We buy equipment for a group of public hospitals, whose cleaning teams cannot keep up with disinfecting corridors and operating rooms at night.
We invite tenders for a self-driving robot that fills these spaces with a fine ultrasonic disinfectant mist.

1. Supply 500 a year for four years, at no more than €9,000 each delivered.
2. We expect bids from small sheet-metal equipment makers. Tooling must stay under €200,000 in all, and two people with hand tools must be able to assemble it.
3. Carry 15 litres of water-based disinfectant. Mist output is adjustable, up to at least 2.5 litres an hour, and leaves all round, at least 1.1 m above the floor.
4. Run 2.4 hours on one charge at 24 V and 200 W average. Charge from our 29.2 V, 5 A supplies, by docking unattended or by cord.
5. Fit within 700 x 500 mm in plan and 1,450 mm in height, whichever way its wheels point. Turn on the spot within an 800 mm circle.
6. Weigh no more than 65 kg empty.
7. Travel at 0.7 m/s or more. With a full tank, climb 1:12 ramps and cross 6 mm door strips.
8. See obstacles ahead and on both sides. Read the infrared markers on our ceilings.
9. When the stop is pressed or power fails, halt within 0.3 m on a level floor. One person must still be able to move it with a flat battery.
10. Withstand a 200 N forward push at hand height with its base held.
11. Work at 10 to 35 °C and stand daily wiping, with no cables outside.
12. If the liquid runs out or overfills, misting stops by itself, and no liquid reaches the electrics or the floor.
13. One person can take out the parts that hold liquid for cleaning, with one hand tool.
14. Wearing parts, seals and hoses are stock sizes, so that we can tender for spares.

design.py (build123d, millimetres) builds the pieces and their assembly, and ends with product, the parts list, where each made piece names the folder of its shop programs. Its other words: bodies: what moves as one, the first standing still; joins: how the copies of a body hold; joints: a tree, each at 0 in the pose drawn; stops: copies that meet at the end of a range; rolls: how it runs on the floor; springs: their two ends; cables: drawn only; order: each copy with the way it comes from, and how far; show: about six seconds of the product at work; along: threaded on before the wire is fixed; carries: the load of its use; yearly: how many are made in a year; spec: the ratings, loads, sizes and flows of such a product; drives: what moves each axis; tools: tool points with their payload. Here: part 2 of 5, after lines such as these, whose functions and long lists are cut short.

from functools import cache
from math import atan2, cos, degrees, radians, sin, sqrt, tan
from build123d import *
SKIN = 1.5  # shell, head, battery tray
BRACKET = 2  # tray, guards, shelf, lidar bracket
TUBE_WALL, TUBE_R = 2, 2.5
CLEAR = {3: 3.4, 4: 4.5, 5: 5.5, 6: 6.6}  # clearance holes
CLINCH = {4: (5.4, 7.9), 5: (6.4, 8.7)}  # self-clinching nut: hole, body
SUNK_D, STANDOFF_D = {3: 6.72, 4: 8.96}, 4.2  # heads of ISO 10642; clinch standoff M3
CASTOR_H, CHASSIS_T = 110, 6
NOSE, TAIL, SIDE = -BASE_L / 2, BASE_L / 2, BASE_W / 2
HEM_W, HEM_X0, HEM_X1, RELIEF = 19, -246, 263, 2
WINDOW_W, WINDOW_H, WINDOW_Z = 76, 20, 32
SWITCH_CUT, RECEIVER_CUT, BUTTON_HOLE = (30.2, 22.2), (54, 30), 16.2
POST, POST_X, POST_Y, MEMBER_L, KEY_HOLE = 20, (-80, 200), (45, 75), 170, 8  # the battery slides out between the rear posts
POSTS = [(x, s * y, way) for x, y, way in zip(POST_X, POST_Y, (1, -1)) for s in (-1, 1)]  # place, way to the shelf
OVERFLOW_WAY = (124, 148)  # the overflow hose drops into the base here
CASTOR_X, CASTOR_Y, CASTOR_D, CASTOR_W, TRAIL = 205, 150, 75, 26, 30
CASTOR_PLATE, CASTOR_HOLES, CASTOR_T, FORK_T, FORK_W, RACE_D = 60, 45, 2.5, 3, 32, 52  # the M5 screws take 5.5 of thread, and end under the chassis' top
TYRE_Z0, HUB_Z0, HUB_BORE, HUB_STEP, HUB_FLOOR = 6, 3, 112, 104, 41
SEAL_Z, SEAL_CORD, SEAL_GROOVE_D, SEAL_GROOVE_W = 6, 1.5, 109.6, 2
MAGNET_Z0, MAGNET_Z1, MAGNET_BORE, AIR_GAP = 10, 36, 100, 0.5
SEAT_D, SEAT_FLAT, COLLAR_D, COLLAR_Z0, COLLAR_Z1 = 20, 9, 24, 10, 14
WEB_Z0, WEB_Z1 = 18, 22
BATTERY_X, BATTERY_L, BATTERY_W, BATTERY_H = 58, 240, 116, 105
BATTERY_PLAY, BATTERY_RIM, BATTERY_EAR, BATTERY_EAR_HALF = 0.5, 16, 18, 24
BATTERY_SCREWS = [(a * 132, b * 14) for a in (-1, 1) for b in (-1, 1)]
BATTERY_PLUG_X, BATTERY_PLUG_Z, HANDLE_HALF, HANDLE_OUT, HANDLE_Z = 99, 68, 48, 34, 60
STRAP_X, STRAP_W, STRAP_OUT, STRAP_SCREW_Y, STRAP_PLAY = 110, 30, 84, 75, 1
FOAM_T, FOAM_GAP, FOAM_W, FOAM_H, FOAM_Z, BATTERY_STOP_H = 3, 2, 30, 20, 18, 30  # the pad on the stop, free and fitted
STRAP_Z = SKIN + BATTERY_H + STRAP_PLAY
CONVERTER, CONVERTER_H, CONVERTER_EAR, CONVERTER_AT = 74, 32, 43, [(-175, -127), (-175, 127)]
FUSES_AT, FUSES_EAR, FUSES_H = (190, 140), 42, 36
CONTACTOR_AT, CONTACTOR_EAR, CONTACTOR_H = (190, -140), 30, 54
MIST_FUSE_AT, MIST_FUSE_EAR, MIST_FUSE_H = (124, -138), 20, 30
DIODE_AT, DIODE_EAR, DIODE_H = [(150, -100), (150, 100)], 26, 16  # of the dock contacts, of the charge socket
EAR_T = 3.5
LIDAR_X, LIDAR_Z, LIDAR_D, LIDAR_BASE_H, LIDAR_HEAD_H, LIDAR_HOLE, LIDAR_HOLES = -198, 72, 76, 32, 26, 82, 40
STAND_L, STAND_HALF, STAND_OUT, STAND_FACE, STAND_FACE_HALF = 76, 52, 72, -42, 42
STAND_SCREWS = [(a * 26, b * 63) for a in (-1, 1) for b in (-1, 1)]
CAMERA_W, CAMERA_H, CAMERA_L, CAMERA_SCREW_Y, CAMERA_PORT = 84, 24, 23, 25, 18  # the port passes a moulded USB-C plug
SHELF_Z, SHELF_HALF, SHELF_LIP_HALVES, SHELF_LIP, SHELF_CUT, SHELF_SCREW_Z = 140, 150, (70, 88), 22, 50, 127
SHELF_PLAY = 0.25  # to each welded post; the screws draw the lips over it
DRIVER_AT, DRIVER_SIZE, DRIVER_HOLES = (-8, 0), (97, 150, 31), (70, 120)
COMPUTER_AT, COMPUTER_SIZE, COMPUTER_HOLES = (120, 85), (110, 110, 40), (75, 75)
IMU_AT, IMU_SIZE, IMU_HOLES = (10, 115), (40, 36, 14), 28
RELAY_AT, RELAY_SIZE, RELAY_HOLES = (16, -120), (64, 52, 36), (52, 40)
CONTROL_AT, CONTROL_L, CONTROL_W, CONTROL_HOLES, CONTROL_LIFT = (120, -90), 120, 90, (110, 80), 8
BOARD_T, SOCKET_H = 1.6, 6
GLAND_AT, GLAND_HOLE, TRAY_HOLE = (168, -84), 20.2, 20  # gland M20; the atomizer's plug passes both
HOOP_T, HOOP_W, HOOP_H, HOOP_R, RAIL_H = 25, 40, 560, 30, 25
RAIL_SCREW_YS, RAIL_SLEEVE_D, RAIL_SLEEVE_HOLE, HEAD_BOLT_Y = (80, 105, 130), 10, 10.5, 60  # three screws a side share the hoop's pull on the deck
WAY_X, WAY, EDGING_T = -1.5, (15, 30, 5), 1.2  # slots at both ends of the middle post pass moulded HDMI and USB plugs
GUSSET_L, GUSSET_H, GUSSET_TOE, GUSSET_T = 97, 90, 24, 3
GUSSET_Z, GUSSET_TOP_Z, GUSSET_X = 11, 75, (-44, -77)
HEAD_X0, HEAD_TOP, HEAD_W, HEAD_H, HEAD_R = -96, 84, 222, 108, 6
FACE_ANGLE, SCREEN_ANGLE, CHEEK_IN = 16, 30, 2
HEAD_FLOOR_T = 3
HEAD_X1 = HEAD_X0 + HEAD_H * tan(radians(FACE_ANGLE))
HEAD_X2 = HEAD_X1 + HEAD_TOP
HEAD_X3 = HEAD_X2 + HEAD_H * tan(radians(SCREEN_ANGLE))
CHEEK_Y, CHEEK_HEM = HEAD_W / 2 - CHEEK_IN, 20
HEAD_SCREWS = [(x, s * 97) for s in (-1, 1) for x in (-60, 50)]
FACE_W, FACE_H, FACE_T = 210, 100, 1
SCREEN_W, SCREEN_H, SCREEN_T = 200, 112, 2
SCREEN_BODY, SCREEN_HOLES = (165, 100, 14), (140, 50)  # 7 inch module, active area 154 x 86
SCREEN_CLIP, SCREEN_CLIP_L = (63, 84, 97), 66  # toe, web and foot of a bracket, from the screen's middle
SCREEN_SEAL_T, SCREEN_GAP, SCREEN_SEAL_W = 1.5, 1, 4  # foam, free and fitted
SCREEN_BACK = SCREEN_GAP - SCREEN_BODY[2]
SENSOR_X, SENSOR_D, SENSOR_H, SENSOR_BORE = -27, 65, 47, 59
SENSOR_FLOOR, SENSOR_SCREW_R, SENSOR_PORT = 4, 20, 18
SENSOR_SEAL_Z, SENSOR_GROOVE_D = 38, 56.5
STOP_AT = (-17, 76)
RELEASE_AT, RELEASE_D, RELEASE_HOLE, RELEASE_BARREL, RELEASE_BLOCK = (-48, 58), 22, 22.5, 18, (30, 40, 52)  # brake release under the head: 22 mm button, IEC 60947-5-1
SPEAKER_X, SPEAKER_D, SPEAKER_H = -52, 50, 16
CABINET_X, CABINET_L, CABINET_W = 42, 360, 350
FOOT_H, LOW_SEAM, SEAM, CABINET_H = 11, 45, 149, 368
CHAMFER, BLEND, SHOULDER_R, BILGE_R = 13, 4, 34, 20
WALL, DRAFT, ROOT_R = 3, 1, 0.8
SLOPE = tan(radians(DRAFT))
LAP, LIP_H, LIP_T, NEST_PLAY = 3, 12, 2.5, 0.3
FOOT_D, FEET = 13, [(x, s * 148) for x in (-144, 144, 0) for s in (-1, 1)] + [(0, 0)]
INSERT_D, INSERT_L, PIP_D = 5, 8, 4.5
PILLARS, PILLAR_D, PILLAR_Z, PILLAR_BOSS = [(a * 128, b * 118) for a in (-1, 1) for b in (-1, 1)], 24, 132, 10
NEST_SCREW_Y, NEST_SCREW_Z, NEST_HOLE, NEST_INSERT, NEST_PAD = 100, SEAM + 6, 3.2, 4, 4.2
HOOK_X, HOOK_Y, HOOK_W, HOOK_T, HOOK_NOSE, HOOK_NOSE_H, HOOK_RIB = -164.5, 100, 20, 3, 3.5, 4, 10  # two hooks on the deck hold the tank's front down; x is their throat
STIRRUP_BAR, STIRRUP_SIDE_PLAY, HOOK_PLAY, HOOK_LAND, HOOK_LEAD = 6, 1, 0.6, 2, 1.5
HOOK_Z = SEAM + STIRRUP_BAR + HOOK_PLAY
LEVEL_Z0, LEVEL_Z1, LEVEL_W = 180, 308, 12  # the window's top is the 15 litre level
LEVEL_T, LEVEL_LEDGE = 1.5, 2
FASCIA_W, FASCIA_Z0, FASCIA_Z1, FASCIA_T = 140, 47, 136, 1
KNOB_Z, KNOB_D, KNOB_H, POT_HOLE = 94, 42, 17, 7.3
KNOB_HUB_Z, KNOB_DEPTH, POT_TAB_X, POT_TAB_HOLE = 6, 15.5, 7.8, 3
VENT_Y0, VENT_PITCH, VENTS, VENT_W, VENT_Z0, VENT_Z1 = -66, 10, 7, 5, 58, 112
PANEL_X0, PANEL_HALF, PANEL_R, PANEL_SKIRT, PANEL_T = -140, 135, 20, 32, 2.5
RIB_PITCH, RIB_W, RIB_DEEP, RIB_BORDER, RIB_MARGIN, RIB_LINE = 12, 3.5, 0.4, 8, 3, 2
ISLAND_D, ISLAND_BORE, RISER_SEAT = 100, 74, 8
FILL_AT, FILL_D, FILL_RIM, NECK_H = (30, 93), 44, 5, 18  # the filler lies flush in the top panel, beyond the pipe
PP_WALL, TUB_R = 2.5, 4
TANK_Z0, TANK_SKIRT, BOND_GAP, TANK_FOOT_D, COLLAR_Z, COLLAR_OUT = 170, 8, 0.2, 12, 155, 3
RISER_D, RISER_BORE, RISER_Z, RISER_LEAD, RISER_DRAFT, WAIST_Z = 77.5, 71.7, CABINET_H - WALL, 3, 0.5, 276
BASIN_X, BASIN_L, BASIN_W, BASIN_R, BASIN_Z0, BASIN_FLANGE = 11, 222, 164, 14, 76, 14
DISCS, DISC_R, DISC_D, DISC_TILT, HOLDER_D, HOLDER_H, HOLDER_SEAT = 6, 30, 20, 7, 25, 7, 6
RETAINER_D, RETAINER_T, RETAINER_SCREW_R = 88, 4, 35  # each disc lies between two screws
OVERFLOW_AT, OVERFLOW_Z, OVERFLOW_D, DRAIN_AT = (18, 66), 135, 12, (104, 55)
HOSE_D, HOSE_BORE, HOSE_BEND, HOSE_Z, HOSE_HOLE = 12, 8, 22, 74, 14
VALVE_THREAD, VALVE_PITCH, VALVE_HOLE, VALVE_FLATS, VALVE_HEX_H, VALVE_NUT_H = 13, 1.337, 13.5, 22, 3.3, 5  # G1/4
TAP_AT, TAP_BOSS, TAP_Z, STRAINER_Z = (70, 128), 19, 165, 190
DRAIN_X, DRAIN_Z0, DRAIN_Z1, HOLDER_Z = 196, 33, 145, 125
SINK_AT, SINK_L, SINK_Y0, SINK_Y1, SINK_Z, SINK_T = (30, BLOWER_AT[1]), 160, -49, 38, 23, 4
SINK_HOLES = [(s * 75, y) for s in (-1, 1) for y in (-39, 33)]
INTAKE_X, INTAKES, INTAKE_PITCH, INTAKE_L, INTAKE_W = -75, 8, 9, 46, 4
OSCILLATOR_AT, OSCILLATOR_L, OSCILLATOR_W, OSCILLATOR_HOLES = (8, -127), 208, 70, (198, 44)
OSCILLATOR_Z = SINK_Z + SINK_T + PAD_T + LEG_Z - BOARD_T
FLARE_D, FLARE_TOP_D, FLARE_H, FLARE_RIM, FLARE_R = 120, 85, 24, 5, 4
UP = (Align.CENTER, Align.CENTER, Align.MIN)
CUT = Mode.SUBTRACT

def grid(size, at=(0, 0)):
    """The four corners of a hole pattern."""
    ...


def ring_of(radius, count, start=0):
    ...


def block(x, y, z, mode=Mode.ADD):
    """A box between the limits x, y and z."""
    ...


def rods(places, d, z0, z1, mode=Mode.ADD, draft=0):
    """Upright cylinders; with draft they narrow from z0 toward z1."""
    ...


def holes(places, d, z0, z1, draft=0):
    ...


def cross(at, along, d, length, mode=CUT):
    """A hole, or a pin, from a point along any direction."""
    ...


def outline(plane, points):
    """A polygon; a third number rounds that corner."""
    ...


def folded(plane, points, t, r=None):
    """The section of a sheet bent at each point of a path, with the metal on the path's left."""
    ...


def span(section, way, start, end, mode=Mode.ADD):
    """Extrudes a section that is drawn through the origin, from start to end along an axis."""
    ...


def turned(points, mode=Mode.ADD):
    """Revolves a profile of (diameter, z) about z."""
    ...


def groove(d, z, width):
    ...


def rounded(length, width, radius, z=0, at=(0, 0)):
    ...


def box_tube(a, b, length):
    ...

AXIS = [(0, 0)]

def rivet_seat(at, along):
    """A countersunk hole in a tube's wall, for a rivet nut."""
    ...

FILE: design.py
def make_stator():  # 24 slots
    outer = MAGNET_BORE - 2 * AIR_GAP
    with BuildPart() as stator:
        turned([(SEAT_D, COLLAR_Z1 + 0.5), (SEAT_D + 1, COLLAR_Z1), (32, COLLAR_Z1), (32, WEB_Z0), (60, WEB_Z0), (60, MAGNET_Z0 + 1), (outer, MAGNET_Z0 + 1), (outer, MAGNET_Z1 - 1), (60, MAGNET_Z1 - 1), (60, WEB_Z1), (32, WEB_Z1), (32, MAGNET_Z1), (SEAT_D, MAGNET_Z1)])
        block((-6, 6), (SEAT_FLAT, SEAT_D / 2 + 2), (COLLAR_Z1 + 0.5, MAGNET_Z1))  # the flat in its bore
        with Locations((0, 0, (MAGNET_Z0 + MAGNET_Z1) / 2)), PolarLocations(outer / 2, 24):
            Box(5, 2, MAGNET_Z1 - MAGNET_Z0, mode=CUT)
    return stator.part


def make_winding():  # end turns on one face of the stator
    with BuildPart() as winding:
        turned([(66, 0), (92, 0), (92, 4.5, 2), (66, 4.5, 2)])
        with Locations((0, 0, 4)), PolarLocations(40, 24):
            Box(20, 1.5, 5, mode=CUT)
    return winding.part


def make_magnet_ring():  # 28 poles
    with BuildPart() as ring:
        rods(AXIS, HUB_BORE - 0.06, MAGNET_Z0, MAGNET_Z1)
        chamfer(ring.edges().filter_by(GeomType.CIRCLE), 0.5)
        holes(AXIS, MAGNET_BORE, MAGNET_Z0, MAGNET_Z1)
        with Locations((0, 0, (MAGNET_Z0 + MAGNET_Z1) / 2)), PolarLocations(MAGNET_BORE / 2, 28):
            Box(5, 1, MAGNET_Z1 - MAGNET_Z0, mode=CUT)
    return ring.part


def make_encoder_reader():
    with BuildPart() as reader:
        block((-9, 9), (19, 27), (HUB_Z0 + 4, WEB_Z0))
    return reader.part


# ---------------------------------------------------------------- castor; z = 0 is the plate's top, the wheel trails at +x

FORK_Z, CASTOR_AXLE_Z = -17, CASTOR_D / 2 - CASTOR_H


def make_castor_plate():
    with BuildPart() as plate:
        extrude(rounded(CASTOR_PLATE, CASTOR_PLATE, 6), amount=-CASTOR_T)
        holes(grid(CASTOR_HOLES), CLEAR[5], -CASTOR_T, 0)
        turned([(0, -CASTOR_T), (38, -CASTOR_T), (44, -6), (RACE_D, -6, 1), (RACE_D, -10), (10, -10), (10, FORK_Z - 3.2), (16, FORK_Z - 3.2), (12, FORK_Z - 6), (0, FORK_Z - 6)])  # upper race and king pin
    return plate.part


def make_castor_fork():
    half = FORK_W / 2 + FORK_T
    with BuildPart() as fork:
        span(folded(Plane.YZ, [(half, -CASTOR_H), (half, FORK_Z), (-half, FORK_Z), (-half, -CASTOR_H)], FORK_T), Axis.X, -CASTOR_D, CASTOR_D)
        with BuildSketch(Plane.XZ):
            with Locations((TRAIL, CASTOR_AXLE_Z)):
                Circle(11)
            with Locations((5, FORK_Z - 6)):
                Rectangle(RACE_D + 10, 12)
            make_hull()
        extrude(amount=CASTOR_D, both=True, mode=Mode.INTERSECT)
        turned([(0, FORK_Z), (RACE_D, FORK_Z), (RACE_D, -12, 1.5), (46, -10.2), (0, -10.2)])  # crown and lower race
        holes(AXIS, 10.2, FORK_Z - FORK_T, 0)
        cross((TRAIL, -half, CASTOR_AXLE_Z), (0, 1, 0), 8, 2 * half)
        block((TRAIL - 4, TRAIL + 4), (FORK_W / 2, half), (CASTOR_AXLE_Z - 4, CASTOR_AXLE_Z + 4), CUT)  # takes the bolt's square neck
    return fork.part


def make_castor_axle():
    half = FORK_W / 2 + FORK_T
    with BuildPart() as axle:
        rods(AXIS, 8, -half, half)
        hexagon(13, half, half + 6)
        hexagon(13, -half - 6, -half)
        for s in (-1, 1):  # domed ends
            turned([(0, s * (half + 6)), (12, s * (half + 6)), (12, s * (half + 11), 4.5), (0, s * (half + 11))])
        block((-4, 4), (-4, 4), (-half, -FORK_W / 2))
    return axle.part


def make_castor_rim():
    w = CASTOR_W / 2
    with BuildPart() as rim:
        half = [(8.2, FORK_W / 2 - 0.2), (18, FORK_W / 2 - 0.2), (20, 5), (50, 5), (52, w - 1), (57, w - 1)]
        turned(half + [(d, -z) for d, z in half[::-1]])
    return rim.part


def make_castor_tread():
    w = CASTOR_W / 2
    with BuildPart() as tread:
        turned([(57, -w), (CASTOR_D, -w, 7), (CASTOR_D, w, 7), (57, w)])
    return tread.part


# ---------------------------------------------------------------- battery, lidar and electronics


def make_battery_tray():
    t, x, y = SKIN, BATTERY_L / 2 + SKIN, BATTERY_W / 2 + BATTERY_PLAY + SKIN
    ear, bend = BATTERY_EAR_HALF, 2 * SKIN
    with BuildPart() as tray:
        span(folded(Plane.YZ, [(-y, BATTERY_RIM), (-y, 0), (y, 0), (y, BATTERY_RIM)], t), Axis.X, bend + RELIEF - x, x - bend - RELIEF)
        ends = folded(Plane.XZ, [(-x, BATTERY_RIM), (-x, 0), (0, 0)], t)
        for s in (-1, 1):  # front stops; the rear is open
            span(ends, Axis.Y, *sorted((s * (ear + RELIEF), s * (y - bend - RELIEF))))
        block((-x - BATTERY_EAR, x + BATTERY_EAR), (-ear, ear), (0, t))
        holes(BATTERY_SCREWS, CLEAR[5], 0, t)
    return tray.part


def make_battery_stop():
    """Presses the battery against the front stops; without it the battery slides freely out through the hatch."""
    x = BATTERY_L / 2 + FOAM_GAP
    with BuildPart() as stop:
        span(folded(Plane.XZ, [(x, BATTERY_STOP_H), (x, 0), (BATTERY_L / 2 + SKIN + BATTERY_EAR, 0)], SKIN), Axis.Y, -BATTERY_EAR_HALF, BATTERY_EAR_HALF)
        holes(BATTERY_SCREWS[2:], CLEAR[5], 0, SKIN)
    return stop.part


def make_battery_pad():
    with BuildPart() as pad:
        Box(FOAM_W, FOAM_H, FOAM_T, align=UP)
    return pad.part


def make_battery_strap():
    y = BATTERY_W / 2 + BATTERY_PLAY + SKIN + 1
    half = [(-STRAP_OUT, 0), (-y, 0), (-y, STRAP_Z)]
    with BuildPart() as strap:
        span(folded(Plane.YZ, half + [(-a, z) for a, z in half[::-1]], SKIN), Axis.X, -STRAP_W / 2, STRAP_W / 2)
        holes([(0, s * STRAP_SCREW_Y) for s in (-1, 1)], CLEAR[5], 0, SKIN)
    return strap.part


def make_lidar_stand():
    t, high = BRACKET, LIDAR_Z - BRACKET
    half = [(-STAND_OUT, 0), (t - STAND_HALF, 0), (t - STAND_HALF, high)]
    with BuildPart() as stand:
        span(folded(Plane.YZ, half + [(-y, z) for y, z in half[::-1]], t), Axis.X, -STAND_L / 2, STAND_L / 2)
        span(folded(Plane.XZ, [(0, LIDAR_Z), (STAND_FACE, LIDAR_Z), (STAND_FACE, WINDOW_Z - 16)], t), Axis.Y, -STAND_FACE_HALF, STAND_FACE_HALF)  # carries the camera
        holes(STAND_SCREWS, CLEAR[4], 0, t)
        holes(grid(LIDAR_HOLES), CLEAR[3], high, LIDAR_Z)
        for y, d in ((-CAMERA_SCREW_Y, CLEAR[3]), (0, CAMERA_PORT), (CAMERA_SCREW_Y, CLEAR[3])):
            cross((STAND_FACE, y, WINDOW_Z), (1, 0, 0), d, t)
    return stand.part


IMU_SCREWS = [(0, -IMU_HOLES / 2), (0, IMU_HOLES / 2)]
SHELF_SCREWS = grid(DRIVER_HOLES, DRIVER_AT) + grid(COMPUTER_HOLES, COMPUTER_AT) + grid(RELAY_HOLES, RELAY_AT) + [(IMU_AT[0] + x, IMU_AT[1] + y) for x, y in IMU_SCREWS]


def make_shelf():
    """z = 0 is its top."""
    t, bend, x0, x1 = BRACKET, 2 * BRACKET, POST_X[0] + POST / 2 + SHELF_PLAY, POST_X[1] - POST / 2 - SHELF_PLAY
    front, rear = SHELF_LIP_HALVES
    half = [(x0 + bend, front), (x0 + bend + SHELF_CUT, SHELF_HALF, 5), (x1 - bend, SHELF_HALF, 5)]
    with BuildPart() as shelf:
        span(outline(Plane.XY, half + [(p[0], -p[1], *p[2:]) for p in half[::-1]]), Axis.Z, -t, 0)
        span(folded(Plane.XZ, [(0, 0), (x0, 0), (x0, -SHELF_LIP)], t), Axis.Y, -front, front)
        span(folded(Plane.XZ, [(x1, -SHELF_LIP), (x1, 0), (0, 0)], t), Axis.Y, -rear, rear)
        for x, y, way in POSTS:
            cross((x, y, SHELF_SCREW_Z - SHELF_Z), (way, 0, 0), CLINCH[4][0], POST)
        holes(SHELF_SCREWS, CLEAR[3], -t, 0)
        holes(grid(CONTROL_HOLES, CONTROL_AT), STANDOFF_D, -t, 0)
        extrude(rounded(TRAY_HOLE, 2 * HOSE_D, 6, at=(OVERFLOW_WAY[0], SHELF_HALF + 2)), amount=-t, mode=CUT)  # notch for the overflow hose
    return shelf.part


def make_control_board():
    with BuildPart() as board:
        Box(CONTROL_L, CONTROL_W, BOARD_T, align=UP)
        holes(grid(CONTROL_HOLES), 3.2, 0, BOARD_T)
    return board.part


def make_battery():
    with BuildPart() as battery:
        Box(BATTERY_L, BATTERY_W, BATTERY_H, align=UP)
        fillet(battery.edges(), 4)
        with Locations((BATTERY_PLUG_X, BATTERY_W / 2, BATTERY_PLUG_Z)):  # power socket
            Box(14, 10, 17)
        loop = [(BATTERY_L / 2 + out, s * HANDLE_HALF) for s, out in ((-1, 0), (-1, HANDLE_OUT), (1, HANDLE_OUT), (1, 0))]
        span(folded(Plane.XY, loop, 4, 8), Axis.Z, HANDLE_Z, HANDLE_Z + 18)  # handle
    return battery.part


def socket_plane(size, face, a, b):
    """On a face of a case, with z outward."""
    s = 1 if face[0] == "+" else -1
    origin, out = {"x": ((s * size[0] / 2, a, b), (s, 0, 0)), "y": ((a, s * size[1] / 2, b), (0, s, 0)), "z": ((a, b, size[2]), (0, 0, 1))}[face[1]]
    return Plane(origin, x_dir=(0, 1, 0) if face[1] == "x" else (1, 0, 0), z_dir=out)


def make_case(size, taps, sockets, fins=0):
    """A bought electronics case with tapped holes underneath, keyed plugs in its sockets and fins on top."""
    length, width, high = size
    with BuildPart() as case:
        extrude(rounded(length, width, 3), amount=high)
        holes(taps, 3, 0, 6)
        for k in range(fins):
            y = (k - (fins - 1) / 2) * 8
            block((-length / 2, length / 2), (y - 2, y + 2), (high - 5, high), CUT)
        for socket in sockets.values():
            with Locations(socket_plane(size, *socket)):
                Box(13, 9, 2, align=UP)
                Box(11, 7, SOCKET_H, align=UP)
                with Locations((0, 4, 0)):  # key and latch
                    Box(3, 2, SOCKET_H - 1, align=UP)
    return case.part


def ears(ear, width, z=0):
    extrude(rounded(2 * ear + 12, width, 4, z), amount=EAR_T)
    holes([(-ear, 0), (ear, 0)], CLEAR[4], z, z + EAR_T)


def make_converter():
    with BuildPart() as converter:
        ears(CONVERTER_EAR, 24)
        extrude(rounded(CONVERTER, CONVERTER, 4), amount=CONVERTER_H)
        for y in (-8, 0, 8):
            block((-CONVERTER, CONVERTER), (y - 2, y + 2), (CONVERTER_H - 8, CONVERTER_H), CUT)
    return converter.part


def make_fuse_block():
    with BuildPart() as fuses:
        ears(FUSES_EAR, 24)
        extrude(rounded(70, 50, 3), amount=FUSES_H)
        with Locations((0, 0, FUSES_H)), GridLocations(11, 1, 6, 1):  # blade fuses
            Box(5, 12, 7, align=UP)
    return fuses.part


def make_contactor():
    with BuildPart() as contactor:
        ears(CONTACTOR_EAR, 20)
        rods(AXIS, 44, 0, CONTACTOR_H - 8)
        rods([(-10, 0), (10, 0)], 9, 0, CONTACTOR_H)  # main terminals
    return contactor.part


def make_mist_fuse():
    with BuildPart() as holder:
        ears(MIST_FUSE_EAR, 12)
        extrude(rounded(26, 22, 2), amount=MIST_FUSE_H)
        block((-2.5, 2.5), (-9.5, 9.5), (MIST_FUSE_H, MIST_FUSE_H + 7))  # blade fuse
    return holder.part


def make_charge_diode():
    with BuildPart() as diode:
        ears(DIODE_EAR, 12)
        extrude(rounded(40, 26, 2), amount=DIODE_H)
    return diode.part


def make_lidar_base():
    with BuildPart() as base:
        turned([(0, 0), (LIDAR_D, 0), (LIDAR_D, LIDAR_BASE_H, 2), (20, LIDAR_BASE_H), (20, LIDAR_BASE_H - 10), (0, LIDAR_BASE_H - 10)])
        holes(grid(LIDAR_HOLES), 3, 0, 6)
    return base.part


def make_lidar_rotor():
    z = LIDAR_BASE_H + 0.5
    with BuildPart() as rotor:
        turned([(0, z - 10.4), (19.9, z - 10.4), (19.9, z), (LIDAR_D - 4, z), (LIDAR_D - 8, z + LIDAR_HEAD_H, 5), (0, z + LIDAR_HEAD_H)])
        for s in (-1, 1):  # laser and receiver
            cross((-LIDAR_D / 2, s * 11, z + 12), (1, 0, 0), 12, 12)
    return rotor.part


def make_antenna():
    """Hangs under the chassis, outside the steel shell."""
    with BuildPart() as antenna:
        turned([(0, -12), (40, -12, 5), (46, 0), (16, 0), (16, 12), (0, 12)])
    return antenna.part


def make_depth_camera():
    """Looks along +z from its back at z = 0."""
    with BuildPart() as camera:
        extrude(rounded(CAMERA_W, CAMERA_H, 6), amount=CAMERA_L)
        holes([(-CAMERA_SCREW_Y, 0), (CAMERA_SCREW_Y, 0)], 3, 0, 6)
        holes([(-26, 0), (0, 0), (26, 0)], 9, CAMERA_L - 1, CAMERA_L)
    return camera.part


def make_snap_in(cut, flange, deep, rocker=False):
    """A unit that snaps into the rear wall; z = 0 is the wall's outer face."""
    with BuildPart() as unit:
        extrude(rounded(*flange, 1.5), amount=2)
        block((0.1 - cut[0] / 2, cut[0] / 2 - 0.1), (0.1 - cut[1] / 2, cut[1] / 2 - 0.1), (-deep, 0))
        barb = outline(Plane.XZ, [(cut[0] / 2 - 1, -SKIN), (cut[0] / 2 + 0.5, -SKIN), (cut[0] / 2 - 1, -10)])
        for section in (barb, barb.mirror(Plane.YZ)):
            span(section, Axis.Y, -4, 4)
        if rocker:
            span(outline(Plane.XZ, [(-12, 2), (12, 2), (12, 7), (0, 4), (-12, 3.5)]), Axis.Y, -9, 9)
    return unit.part


def make_panel_part(bezel, proud, deep, pins=0):
    """A 16 mm button or socket; z = 0 is the panel's outer face."""
    with BuildPart() as part:
        turned([(0, -deep), (16, -deep), (16, 0), (bezel, 0), (bezel, proud - 0.8), (bezel - 1.6, proud), (13, proud), (13, proud - (6 if pins else 0.6)), (0, proud - (6 if pins else 0.6))])
        if pins:
            rods(ring_of(3.5, pins), 2, proud - 6, proud - 1)
    return part.part


# ---------------------------------------------------------------- hoop and head

LEG_L, BAR_END = HOOP_H - HOOP_W, SIDE - HOOP_W
BAR_L = BAR_END - HOOP_W / 2  # bars and rails run from a leg to the middle post
LEG_SCREWS = [(0, GUSSET_Z), (0, GUSSET_TOP_Z)]
GUSSET_SCREWS = [(x, GUSSET_Z) for x in GUSSET_X]


def make_hoop_leg():
    with BuildPart() as leg:
        box_tube(HOOP_T, HOOP_W, LEG_L)
        for x, z in LEG_SCREWS:
            rivet_seat((x, HOOP_W / 2, z), (0, -1, 0))
    return leg.part


def make_hoop_post():
    """Runs from the deck to the head's floor, so that its whole bore is the way of the head's leads."""
    with BuildPart() as post:
        box_tube(HOOP_T, HOOP_W, HOOP_H)
    return post.part


def make_hoop_bar():  # lies with its +y face up
    with BuildPart() as bar:
        box_tube(HOOP_T, HOOP_W, BAR_L)
        rivet_seat((0, HOOP_W / 2, BAR_END - HEAD_BOLT_Y), (0, -1, 0))
    return bar.part


def make_hoop_rail():  # lies with its +y face up
    with BuildPart() as rail:
        box_tube(HOOP_T, RAIL_H, BAR_L)
        for d, deep in ((CLEAR[5], RAIL_H), (RAIL_SLEEVE_HOLE, TUBE_WALL)):  # each screw clamps the lower wall through a sleeve
            for y in RAIL_SCREW_YS:
                cross((0, RAIL_H / 2, BAR_END - y), (0, -1, 0), d, deep)
    return rail.part


def make_hoop_corner():
    with BuildPart() as corner:
        span(outline(Plane.YZ, [(0, 0), (HOOP_W, 0), (HOOP_W, HOOP_W, HOOP_R), (0, HOOP_W)]), Axis.X, -HOOP_T / 2, HOOP_T / 2)
    return corner.part


def make_gusset():
    x1, x0 = HOOP_T / 2, HOOP_T / 2 - GUSSET_L
    with BuildPart() as gusset:
        span(outline(Plane.XZ, [(x0, 0, 2), (x1, 0, 2), (x1, GUSSET_H, 2), (-x1, GUSSET_H, 2), (x0, GUSSET_TOE, 2)]), Axis.Y, 0, GUSSET_T)
        for x, z in LEG_SCREWS + GUSSET_SCREWS:
            cross((x, 0, z), (0, 1, 0), CLEAR[5], GUSSET_T)
    return gusset.part


def slope_plane(x0, x1, angle):
    """The middle of a sloping wall of the head: x across, z outward."""
    return Plane(((x0 + x1) / 2, 0, HEAD_H / 2), x_dir=(0, 1, 0), z_dir=(cos(radians(angle)), 0, sin(radians(angle))))


FACE_PLANE = slope_plane(HEAD_X0, HEAD_X1, 180 - FACE_ANGLE).shift_origin((HEAD_X0 + 52 * tan(radians(FACE_ANGLE)), 0, 52))
SCREEN_PLANE = slope_plane(HEAD_X2, HEAD_X3, SCREEN_ANGLE)
SENSOR_SCREWS = ring_of(SENSOR_SCREW_R, 3)


def head_inside(z):
    """Front and rear x of the room in the head at a height."""
    return (HEAD_X0 + z * tan(radians(FACE_ANGLE)) + SKIN / cos(radians(FACE_ANGLE)), HEAD_X3 - z * tan(radians(SCREEN_ANGLE)) - SKIN / cos(radians(SCREEN_ANGLE)))


def make_head_shell():
    top = (HEAD_H - SKIN, HEAD_H)
    with BuildPart() as shell:
        span(folded(Plane.XZ, [(HEAD_X3, 0), (HEAD_X2, HEAD_H), (HEAD_X1, HEAD_H), (HEAD_X0, 0)], SKIN, HEAD_R - SKIN), Axis.Y, -HEAD_W / 2, HEAD_W / 2)
        holes([(SENSOR_X, 0)], SENSOR_PORT, *top)
        holes([(SENSOR_X + x, y) for x, y in SENSOR_SCREWS], CLEAR[3], *top)
        holes([STOP_AT], BUTTON_HOLE, *top)
        with BuildSketch(SCREEN_PLANE):
            RectangleRounded(SCREEN_BODY[0] + 0.6, SCREEN_BODY[1] + 0.6, 2)
        extrude(amount=-SKIN, mode=CUT)
    return shell.part


@cache
def make_right_cheek():
    low, high = HEAD_FLOOR_T + 2 * SKIN, HEAD_H - SKIN
    (a, b), (c, d) = head_inside(low), head_inside(high)
    with BuildPart() as cheek:
        span(outline(Plane.XZ, [(a, low), (b, low), (d, high, HEAD_R - SKIN), (c, high, HEAD_R - SKIN)]), Axis.Y, CHEEK_Y - SKIN, CHEEK_Y)
        span(folded(Plane.YZ, [(CHEEK_Y - CHEEK_HEM, HEAD_FLOOR_T), (CHEEK_Y, HEAD_FLOOR_T), (CHEEK_Y, low + 1)], SKIN), Axis.X, a + 1, b - 1)
        holes([p for p in HEAD_SCREWS if p[1] > 0], CLINCH[4][0], HEAD_FLOOR_T, HEAD_FLOOR_T + SKIN)
    return cheek.part


def make_left_cheek():
    with BuildPart() as cheek:
        add(make_right_cheek())
        mirror(about=Plane.XZ, mode=Mode.REPLACE)
    return cheek.part


def make_head_floor():
    t = HEAD_FLOOR_T
    a, b = head_inside(t)
    with BuildPart() as floor:
        extrude(rounded(b - a - 1, 2 * CHEEK_Y, 1, at=((a + b) / 2, 0)), amount=t)
        holes(HEAD_SCREWS, CLEAR[4], 0, t)
        holes([(0, -HEAD_BOLT_Y), (0, HEAD_BOLT_Y)], CLEAR[5], 0, t)
        extrude(rounded(*WAY, at=(WAY_X, 0)), amount=t, mode=CUT)
        holes([(SPEAKER_X + x, y) for x, y in AXIS + ring_of(8, 6) + ring_of(16, 12)], 4, 0, t)  # sound holes
        holes([RELEASE_AT], RELEASE_HOLE, 0, t)
    return floor.part


def make_face_panel():
    with BuildPart() as face:
        extrude(rounded(FACE_W, FACE_H, 3), amount=FACE_T)
    return face.part


SCREEN_SCREWS = grid(SCREEN_HOLES)


def make_screen():
    width, high, deep = SCREEN_BODY
    with BuildPart() as screen:
        extrude(rounded(SCREEN_W, SCREEN_H, 3), amount=SCREEN_T)
        extrude(rounded(width, high, 2), amount=-deep)
        holes(SCREEN_SCREWS, 3, -deep, 6 - deep)
    return screen.part

SCREEN_SEAL = (SCREEN_W / 2 - 1, SCREEN_H / 2 - 1)  # half its length and height


def gasket(outside, inside, t):
    with BuildPart() as frame:
        extrude(rounded(*outside), amount=t)
        extrude(rounded(*inside), amount=t, mode=CUT)
    return frame.part


def make_screen_gasket():  # four lengths of strip, butted at the corners; keeps the mist out and the brackets tight
    (a, b), w = SCREEN_SEAL, SCREEN_SEAL_W
    with BuildPart() as frame:
        for s in (-1, 1):
            block((-a, a), (s * (b - w), s * b), (0, SCREEN_SEAL_T))
            block((s * (a - w), s * a), (w - b, b - w), (0, SCREEN_SEAL_T))
    return frame.part


def make_screen_bracket():  # draws one end of the screen against the shell
    toe, web, foot = SCREEN_CLIP
    with BuildPart() as bracket:
        span(folded(Plane.XZ, [(foot, -SKIN), (web, -SKIN), (web, SCREEN_BACK), (toe, SCREEN_BACK)], SKIN), Axis.Y, -SCREEN_CLIP_L / 2, SCREEN_CLIP_L / 2)
        holes(SCREEN_SCREWS[2:], CLEAR[3], SCREEN_BACK - SKIN, SCREEN_BACK)
    return bracket.part


SLEEVE_OUTSIDE = [(SENSOR_D - 1.2, SENSOR_H), (SENSOR_D, SENSOR_H - 0.6), (SENSOR_D, 0)]
SLEEVE_INSIDE = [(SENSOR_BORE + 0.8, SENSOR_H), (SENSOR_BORE, SENSOR_H - 0.4), (SENSOR_BORE, SENSOR_FLOOR), (SENSOR_PORT, SENSOR_FLOOR)]


def make_sensor_sleeve():
    with BuildPart() as sleeve:
        turned([*SLEEVE_OUTSIDE[::-1], *SLEEVE_INSIDE, (SENSOR_PORT, 0)])
        holes(SENSOR_SCREWS, CLEAR[3], 0, SENSOR_FLOOR)
    return sleeve.part


def make_ceiling_camera():
    high = SENSOR_H - SENSOR_FLOOR - 0.5
    with BuildPart() as camera:
        turned([(0, 0), (SENSOR_BORE - 2.4, 0), (SENSOR_BORE - 0.4, 1), (SENSOR_BORE - 0.4, high), (0, high)])
        groove(SENSOR_GROOVE_D, SENSOR_SEAL_Z - SENSOR_FLOOR, SEAL_GROOVE_W)
        holes(SENSOR_SCREWS, 3, 0, 6)
    return camera.part


def make_stop_body():
    with BuildPart() as body:
        turned([(0, -28), (15, -28), (15, -10), (16, -10), (16, 0), (20, 0), (20, 4), (10, 4), (10, -6), (0, -6)])
    return body.part


def make_stop_head():
    with BuildPart() as head:
        turned([(0, -2), (9.8, -2), (9.8, 8), (24, 8), (24, 16, 5), (0, 16)])
    return head.part


def make_release_button():  # z = 0 is the underside of the head's floor
    with BuildPart() as button:
        turned([(0, -10.5), (22.5, -10.5), (22.5, -11), (25, -11), (29.5, -9), (29.5, 0), (RELEASE_D, 0), (RELEASE_D, RELEASE_BARREL), (0, RELEASE_BARREL)])
    return button.part


def make_release_contacts():  # two double blocks on a collar that clips onto the button's barrel
    length, width, high = RELEASE_BLOCK
    with BuildPart() as contacts:
        extrude(rounded(length, width, 2, RELEASE_BARREL - 4), amount=10)
        for s in (-1, 1):
            block((s * 1, s * length / 2), (2 - width / 2, width / 2 - 2), (RELEASE_BARREL, high))
        holes(AXIS, RELEASE_D + 0.1, 0, RELEASE_BARREL)
    return contacts.part


def make_speaker():
    with BuildPart() as speaker:
        turned([(SPEAKER_D - 8, 0), (SPEAKER_D, 0), (SPEAKER_D, 3), (28, 9), (28, SPEAKER_H), (0, SPEAKER_H), (0, 6), (14, 6)])
    return speaker.part


# ---------------------------------------------------------------- atomizer cabinet


def half_sizes(z, inset=0):
    """Half the cabinet's length and width at a height; it is widest at the low seam."""
    less = abs(z - LOW_SEAM) * SLOPE + inset
    return CABINET_L / 2 - less, CABINET_W / 2 - less


def chamfer_at(inset):
    return CHAMFER - inset * (2 - sqrt(2))


def plan(z, inset=0):
    (a, b), c, r = half_sizes(z, inset), chamfer_at(inset), max(BLEND - inset, 1)
    half = [(a, c - b, r), (a, b - c, r), (a - c, b, r), (c - a, b, r)]
    return outline(Plane.XY.offset(z), half + [(-x, -y, r) for x, y, r in half])


def band(z0, z1, inset0, inset1=None, mode=Mode.ADD):
    """The cabinet's plan, lofted between two heights."""
    loft([plan(z0, inset0), plan(z1, inset0 if inset1 is None else inset1)], ruled=True, mode=mode)


@cache
def hood(inset, z0=SEAM):
    """The cabinet above the seam: round shoulders front and rear, chamfered side faces."""
    top = CABINET_H - inset
    (a0, b0), (a1, b1) = half_sizes(z0, inset), half_sizes(top, inset)
    with BuildPart() as body:
        span(outline(Plane.XZ, [(-a0, z0), (a0, z0), (a1, top, SHOULDER_R - inset), (-a1, top, SHOULDER_R - inset)]), Axis.Y, -CABINET_W, CABINET_W)
        for s in (-1, 1):
            split(bisect_by=Plane((0, s * b0, z0), z_dir=(0, s, SLOPE)), keep=Keep.BOTTOM)
        chamfer([e for e in body.edges() if abs(e.center().Y) > b1 - 5 and e.center().Z > z0 + 1], chamfer_at(inset))
        if not inset:
            fillet([e for e in body.edges() if e.center().Z > z0 + 1 and abs(e.tangent_at(0.5).Y) < 0.3 and abs(e.center().Y) > b1 - CHAMFER - 5], BLEND)
    return body.part


@cache
def panel_field(grow, z0):
    """All that lies over the top panel's outline, above a height."""
    x0, half = PANEL_X0 - grow, PANEL_HALF + grow
    with BuildPart() as field:
        extrude(rounded(2 * CABINET_L, 2 * half, PANEL_R + grow, z0, (x0 + CABINET_L, 0)), amount=CABINET_H)
    return field.part


@cache
def hood_room(inset):
    """The room inside the upper shell, whose top steps down under the top panel."""
    with BuildPart() as room:
        add(hood(inset, SEAM - 5))
        add(panel_field(inset, CABINET_H - PANEL_SKIRT - inset) - hood(inset + PANEL_T, SEAM - 10), mode=CUT)
    return room.part


def round_roots(body, places, z, d):
    """Rounds the corners where bosses of up to this diameter meet a floor."""
    level = [e for e in body.edges().filter_by(GeomType.CIRCLE).filter_by_position(Axis.Z, z - 0.01, z + 0.01) if e.radius < d / 2 + 0.5]
    fillet([e for e in level if any((e.arc_center - Vector(*p, z)).length < 0.1 for p in places)], ROOT_R)


def front_plane(z):
    """On the cabinet's front: x across, y up the wall, z outward."""
    return Plane((-half_sizes(z)[0], 0, z), x_dir=(0, -1, 0), z_dir=(-1, 0, SLOPE))


LEVEL_PLANE = front_plane((LEVEL_Z0 + LEVEL_Z1) / 2)


def level_window():
    """The slot through the tank's wall, with the rebate for its pane."""
    with BuildPart() as window:
        for less, deep in ((0, LEVEL_T), (2 * LEVEL_LEDGE, 2 * WALL)):
            with BuildSketch(LEVEL_PLANE.offset(-deep)):
                SlotOverall(LEVEL_Z1 - LEVEL_Z0 - less, LEVEL_W - less, rotation=90)
            extrude(amount=50, dir=(-1, 0, 0))
    return window.part


RECESS_Z, NECK_Z = CABINET_H - PANEL_T, CABINET_H - NECK_H


def upper_shell_moulding():
    """Wall and top of the tank."""
    seat = RISER_D + 2 * BOND_GAP
    with BuildPart() as shell:
        add(hood(0))
        add(panel_field(0, CABINET_H - PANEL_SKIRT) - hood(PANEL_T, SEAM - 10), mode=CUT)  # recess for the top panel
        add(hood_room(WALL), mode=CUT)
        rods(AXIS, ISLAND_D, RECESS_Z - 1, CABINET_H)  # carries the pipe foot
        holes(AXIS, ISLAND_D - 2 * WALL, RECESS_Z - WALL, RISER_Z)
        turned([(seat, RISER_Z), (seat + 2 * WALL, RISER_Z), (seat + 2 * WALL - 0.3, RISER_Z - RISER_SEAT), (seat + 0.3, RISER_Z - RISER_SEAT)])  # the riser is bonded in here
        holes(AXIS, ISLAND_BORE, RISER_Z, CABINET_H)
        rods([FILL_AT], FILL_D + 2 * WALL, RECESS_Z - 1, NECK_Z, draft=DRAFT)  # filler neck
        holes([FILL_AT], FILL_D, RECESS_Z, NECK_Z, draft=DRAFT)
        add(level_window(), mode=CUT)
    return shell.part


def make_upper_shell():
    with BuildPart() as shell:
        add(upper_shell_moulding())
        for s in (-1, 1):
            cross((CABINET_L / 2, s * NEST_SCREW_Y, NEST_SCREW_Z), (-1, 0, 0), NEST_HOLE, 3 * WALL)
    return shell.part


def make_top_panel():
    low, reach, half, hole = CABINET_H - RIB_DEEP, -PANEL_X0 - RIB_BORDER, PANEL_HALF - RIB_MARGIN, FILL_D + 2 * FILL_RIM + 1
    corner = PANEL_R - RIB_BORDER
    with BuildPart() as panel:
        add(hood(0))
        add(panel_field(-NEST_PLAY, CABINET_H - PANEL_SKIRT + NEST_PLAY), mode=Mode.INTERSECT)
        add(hood(PANEL_T, SEAM - 10), mode=CUT)
        holes(AXIS, ISLAND_D + 2 * NEST_PLAY, RECESS_Z, CABINET_H)
        holes([FILL_AT], hole, RECESS_Z, CABINET_H)
        with BuildSketch(Plane.XY.offset(low)):
            RectangleRounded(2 * reach, 2 * half, corner)  # a line runs round the ribbed field
            RectangleRounded(2 * (reach - RIB_LINE), 2 * (half - RIB_LINE), corner - RIB_LINE, mode=CUT)
            Rectangle(2 * reach, RIB_LINE)  # and one along its middle
            with Locations(Rot(0, 0, 45)), GridLocations(1, RIB_PITCH, 1, 31):  # slanting ribs
                Rectangle(2 * CABINET_L, RIB_W)
            RectangleRounded(2 * reach, 2 * half, corner, mode=Mode.INTERSECT)
            Circle(FLARE_D / 2 + 0.5, mode=CUT)
            with Locations(FILL_AT):
                Circle(hole / 2 + 2, mode=CUT)
        extrude(amount=RIB_DEEP, mode=CUT)
    return panel.part


def air_inlet():
    with BuildSketch(Plane.YZ.offset(CABINET_L / 2)) as slots:
        with Locations(*[(VENT_Y0 + k * VENT_PITCH, (VENT_Z0 + VENT_Z1) / 2) for k in range(VENTS)]):
            SlotOverall(VENT_Z1 - VENT_Z0, VENT_W, rotation=90)
    return slots.sketch


def hook_windows():
    """The room under the hooks' noses, which is open through the deck; it rises in front, as their lead-in."""
    top, front = HOOK_Z + HOOK_LEAD, HOOK_X - HOOK_NOSE - 1
    with BuildPart() as windows:
        with BuildSketch(Plane.XY.offset(top)):
            with Locations(*[(HOOK_X, s * HOOK_Y) for s in (-1, 1)]):
                Rectangle(HOOK_X - front, HOOK_W + 2, align=(Align.MAX, Align.CENTER))
        extrude(amount=SEAM - WALL - top, taper=-DRAFT)
        span(outline(Plane.XZ, [(front + 0.5, top), (HOOK_X - HOOK_LAND, HOOK_Z), (0, HOOK_Z), (0, top)]), Axis.Y, -CABINET_W, CABINET_W, CUT)
        fillet(windows.edges().filter_by_position(Axis.Z, HOOK_Z - 0.01, HOOK_Z + 0.01).group_by(Axis.X)[-1], HOOK_PLAY)
    return windows.part


def lower_shell_moulding():
    deck, lip = SEAM - WALL, WALL + NEST_PLAY
    with BuildPart() as shell:
        band(LOW_SEAM, SEAM, 0)
        band(SEAM, SEAM + LIP_H, lip)  # the upper shell nests on this lip
        band(SEAM, SEAM + LIP_H, lip + LIP_T, lip + LIP_T - 2 * LIP_H * SLOPE, CUT)
        for s in (-1, 1):  # the lip is thicker round the inserts
            at = (half_sizes(SEAM, lip + NEST_PAD - 1.5)[0], s * NEST_SCREW_Y)
            extrude(rounded(3, 16, 1, SEAM, at), amount=LIP_H, taper=DRAFT)
        band(LOW_SEAM, deck, WALL, mode=CUT)
        fillet(shell.edges().filter_by_position(Axis.Z, deck - 0.01, deck + 0.01), ROOT_R)
        band(LOW_SEAM, LOW_SEAM + LAP, WALL / 2 - 0.1, mode=CUT)  # lap joint with the bottom
        extrude(rounded(BASIN_L + 1, BASIN_W + 1, BASIN_R + 0.5, deck, (BASIN_X, 0)), amount=WALL, mode=CUT)
        rods(PILLARS, PILLAR_BOSS, deck, PILLAR_Z, draft=DRAFT)  # blind bosses stand on the pillars, under the tank's feet
        round_roots(shell, PILLARS, deck, PILLAR_BOSS)
        holes(PILLARS, 3.4, PILLAR_Z, deck, draft=0.5)
        for s in (-1, 1):  # hooks, nose forward, each with two ribs behind it
            back = HOOK_X + HOOK_T
            extrude(rounded(HOOK_NOSE + HOOK_T, HOOK_W, 0.5, SEAM, ((HOOK_X - HOOK_NOSE + back) / 2, s * HOOK_Y)), amount=HOOK_Z + HOOK_NOSE_H - SEAM, taper=DRAFT)
            for y in (s * HOOK_Y - HOOK_W / 4, s * HOOK_Y + HOOK_W / 4):
                loft([rounded(out + 1, t, 0.5, z, (back + (out - 1) / 2, y)) for z, out, t in ((SEAM, HOOK_RIB, 2), (HOOK_Z + HOOK_NOSE_H - 1, 1, 1.6))])
        add(hook_windows(), mode=CUT)
        holes([TAP_AT], VALVE_HOLE, deck, SEAM)
        extrude(air_inlet(), amount=-3 * WALL, mode=CUT)
    return shell.part


POT_HOLES = [(front_plane(KNOB_Z).from_local_coords((x, 0, 1)), d) for x, d in ((0, POT_HOLE), (POT_TAB_X, POT_TAB_HOLE))]  # bush and locating tab


def make_lower_shell():
    with BuildPart() as shell:
        add(lower_shell_moulding())
        for at, d in POT_HOLES:
            cross(at, -front_plane(KNOB_Z).z_dir, d, 2 * WALL)
        for s in (-1, 1):
            cross((CABINET_L / 2, s * NEST_SCREW_Y, NEST_SCREW_Z), (-1, 0, 0), NEST_INSERT, 5 * WALL)
    return shell.part


@cache
def bilge(inset, top=LOW_SEAM):
    """The cabinet below the low seam: round lower edges, chamfered corners."""
    (a, b), c = half_sizes(LOW_SEAM, inset), chamfer_at(inset)
    with BuildPart() as body:
        with BuildSketch(Plane(origin=(0, 0, LOW_SEAM), z_dir=(0, 0, -1), x_dir=(1, 0, 0))):
            Rectangle(2 * a, 2 * b)
        extrude(amount=LOW_SEAM - FOOT_H - inset, taper=DRAFT)
        fillet(body.edges().group_by(Axis.Z)[0], BILGE_R - inset)
        for i, j in grid(2):
            split(bisect_by=Plane((i * (a - c), j * b, LOW_SEAM), z_dir=(i, j, -2 * SLOPE)), keep=Keep.BOTTOM)
    return body.part


SINK_SCREWS = [(SINK_AT[0] + x, SINK_AT[1] + y) for x, y in SINK_HOLES]
OSCILLATOR_SCREWS = grid(OSCILLATOR_HOLES, OSCILLATOR_AT)
LEAD_AT, OVERFLOW_EXIT = ((x - CABINET_X, y) for x, y in (GLAND_AT, OVERFLOW_WAY))


def cabinet_bottom_moulding():
    floor = FOOT_H + WALL
    with BuildPart() as bottom:
        add(bilge(0))
        band(LOW_SEAM, LOW_SEAM + LAP - 0.2, WALL / 2 + 0.1)
        band(LOW_SEAM, LOW_SEAM + LAP, WALL, WALL - 0.2, CUT)
        add(bilge(WALL), mode=CUT)
        rods(FEET, FOOT_D, floor, 0, draft=2)
        holes(FEET[:4], INSERT_D, 0, floor)
        holes(FEET[:4], FOOT_D - 2 * WALL, floor, INSERT_L, draft=2)
        holes(FEET[4:], FOOT_D - 2 * WALL, floor, WALL, draft=2)
        rods(PILLARS, PILLAR_D, floor, PILLAR_Z, draft=DRAFT)  # hollow pillars carry the tank
        round_roots(bottom, PILLARS, floor, PILLAR_D)
        holes(PILLARS, PILLAR_D - 2 * PP_WALL, FOOT_H, PILLAR_Z - WALL, draft=DRAFT)
        holes(PILLARS, CLEAR[4], PILLAR_Z - WALL, PILLAR_Z)
        for places, top in ((SINK_SCREWS, SINK_Z), (OSCILLATOR_SCREWS, OSCILLATOR_Z)):
            rods(places, 7, floor, top, draft=DRAFT)
            round_roots(bottom, places, floor, 7)
            holes(places, 2.4, top, floor - 1, draft=0.5)
        holes([LEAD_AT], TRAY_HOLE - 2, FOOT_H, floor)
        holes([OVERFLOW_EXIT], HOSE_D + 0.5, FOOT_H, floor)
        with BuildSketch(Plane.XY.offset(FOOT_H)):  # cooling air in, ahead of the fins
            with Locations((INTAKE_X, SINK_AT[1])), GridLocations(1, INTAKE_PITCH, 1, INTAKES):
                SlotOverall(INTAKE_L, INTAKE_W)
        extrude(amount=WALL, taper=DRAFT, mode=CUT)
    return bottom.part


def make_cabinet_bottom():
    with BuildPart() as bottom:
        add(cabinet_bottom_moulding())
        cross((CABINET_L / 2, DRAIN_AT[1], DRAIN_Z0), (-1, 0, 0), HOSE_HOLE, 3 * WALL)
    return bottom.part


def make_level_strip():
    """The pane of the level window; the liquid stands against its back."""
    with BuildPart() as strip:
        with BuildSketch():
            SlotOverall(LEVEL_Z1 - LEVEL_Z0 - 0.4, LEVEL_W - 0.4, rotation=90)
        extrude(amount=-LEVEL_T)
    return strip.part


def make_control_panel():
    with BuildPart() as panel:
        extrude(rounded(FASCIA_W, FASCIA_Z1 - FASCIA_Z0, 2, at=(0, (FASCIA_Z0 + FASCIA_Z1) / 2 - KNOB_Z)), amount=FASCIA_T)
        holes(AXIS, POT_HOLE, 0, FASCIA_T)
    return panel.part


def make_knob():
    with BuildPart() as knob:
        turned([(0, 0), (KNOB_D, 0), (KNOB_D - 0.4, KNOB_H - 7), (KNOB_D - 3, KNOB_H - 6), (KNOB_D - 4, KNOB_H, 1.5), (0, KNOB_H)])
        turned([(0, 0), (KNOB_D - 4, 0), (KNOB_D - 8, KNOB_H - 2, 0.5), (9.5, KNOB_H - 2), (9.5, KNOB_HUB_Z), (0, KNOB_HUB_Z)], CUT)
        with BuildSketch(Plane.XY.offset(KNOB_HUB_Z)):  # for a 6 mm D shaft
            Circle(3)
            with Locations((0, 3)):
                Rectangle(6, 3, mode=CUT)
        extrude(amount=KNOB_DEPTH - KNOB_HUB_Z, mode=CUT)
    return knob.part


def make_potentiometer():  # z = 0 is the wall's inner face
    with BuildPart() as body:
        turned([(0, -8.5), (16.5, -8.5), (16.5, 0), (7, 0), (7, 7), (6.05, 7), (6.05, -2), (0, -2)])
        block((-7.5, 7.5), (-17.5, -6), (-3, -1))  # terminals
        block((POT_TAB_X - 0.45, POT_TAB_X + 0.45), (-1.2, 1.2), (-0.5, 1.5))  # keeps it from turning
    return body.part


def make_potentiometer_shaft():
    with BuildPart() as shaft:
        rods(AXIS, 6, -1.95, 20)
        block((-3, 3), (1.5, 3), (10, 20), CUT)
    return shaft.part


# ---------------------------------------------------------------- tank, basin and mist makers


def tub(length, width, radius, z0, z1, inset=0, at=(0, 0), mode=Mode.ADD):
    """A drafted body with a round lower edge; the sizes are those of its top, before the inset."""
    with BuildPart(mode=Mode.PRIVATE) as body:
        extrude(rounded(length - 2 * inset, width - 2 * inset, radius - inset, z1, at), amount=z1 - z0 - inset, dir=(0, 0, -1), taper=DRAFT)
        fillet(body.edges().group_by(Axis.Z)[0], TUB_R - inset)
    add(body.part, mode=mode)


def widened(d, length, draft=RISER_DRAFT):
    """A diameter after a length of draft."""
    return d + 2 * length * tan(radians(draft))


WAIST_D = widened(RISER_BORE, WAIST_Z + RISER_LEAD - RISER_Z)
TANK_PIP = (-40, 62)
STIRRUP_X, STIRRUP_EYE = HOOK_X - HOOK_PLAY - WALL / 2, HOOK_W + 2 * STIRRUP_SIDE_PLAY


def stirrup_eye(side):
    """The opening that takes a hook, carried on forward under the tank's hem."""
    with BuildPart() as eye:
        block((-CABINET_L, STIRRUP_X + WALL), (side * HOOK_Y - STIRRUP_EYE / 2, side * HOOK_Y + STIRRUP_EYE / 2), (SEAM + STIRRUP_BAR, TANK_Z0 - TANK_SKIRT))
    return eye.part


def tank_moulding():
    """The tank's floor and riser, bonded into the upper shell; its collar presses the basin's gasket."""
    floor, hem, inset = TANK_Z0 + WALL, TANK_Z0 - TANK_SKIRT, WALL + BOND_GAP
    root, collar = widened(RISER_D, RISER_Z - floor), (BASIN_L + 2 * COLLAR_OUT, BASIN_W + 2 * COLLAR_OUT, BASIN_R + COLLAR_OUT)
    with BuildPart() as tank:
        band(hem, floor, inset)
        band(hem, TANK_Z0, inset + LIP_T, mode=CUT)
        with BuildPart():
            extrude(rounded(*(size + WALL for size in collar[:2]), collar[2] + WALL / 2, TANK_Z0, (BASIN_X, 0)), amount=TANK_Z0 - COLLAR_Z, dir=(0, 0, -1), taper=2 * DRAFT)
            extrude(rounded(*(size - WALL for size in collar[:2]), collar[2] - WALL / 2, TANK_Z0, (BASIN_X, 0)), amount=TANK_Z0 - COLLAR_Z, dir=(0, 0, -1), taper=-2 * DRAFT, mode=CUT)
        rods(AXIS, root, floor, RISER_Z, draft=RISER_DRAFT)
        round_roots(tank, AXIS, floor, root)
        turned([(0, TANK_Z0), (widened(WAIST_D, WAIST_Z - TANK_Z0, DRAFT), TANK_Z0), (WAIST_D, WAIST_Z), (RISER_BORE, RISER_Z - RISER_LEAD), (ISLAND_BORE, RISER_Z), (0, RISER_Z)], CUT)  # guides the pipe's spigot
        for places, d, end in ((PILLARS, TANK_FOOT_D, SEAM), ([TAP_AT], TAP_BOSS, TAP_Z), ([TANK_PIP], PIP_D, SEAM)):  # feet, the valve's boss, stub of the sprue
            rods(places, d, TANK_Z0, end, draft=DRAFT)
            round_roots(tank, places, TANK_Z0, d)
        holes(PILLARS, TANK_FOOT_D - 2 * PP_WALL, SEAM, TANK_Z0, draft=DRAFT)
        holes([TAP_AT], VALVE_THREAD - 2, TAP_Z, floor, draft=DRAFT)
        for s in (-1, 1):  # stirrups for the deck's hooks
            extrude(rounded(WALL, STIRRUP_EYE + 2 * STIRRUP_BAR, 1, TANK_Z0, (STIRRUP_X, s * HOOK_Y)), amount=TANK_Z0 - SEAM, dir=(0, 0, -1), taper=RISER_DRAFT)
            add(stirrup_eye(s), mode=CUT)
    return tank.part


def make_tank():
    with BuildPart() as tank:
        add(tank_moulding())
        holes([TAP_AT], VALVE_THREAD, TAP_Z, TANK_Z0 + WALL)
    return tank.part


DISC_PLACES, RETAINER_SCREWS = ring_of(DISC_R, DISCS), ring_of(RETAINER_SCREW_R, DISCS, 180 / DISCS)
RETAINER_Z = BASIN_Z0 - HOLDER_SEAT
GASKET_INSIDE, GASKET_OUTSIDE, RIM_INSIDE, RIM_OUTSIDE = ((BASIN_L + 2 * more, BASIN_W + 2 * more, BASIN_R + more) for more in (-1, 7, 7.3, 9))
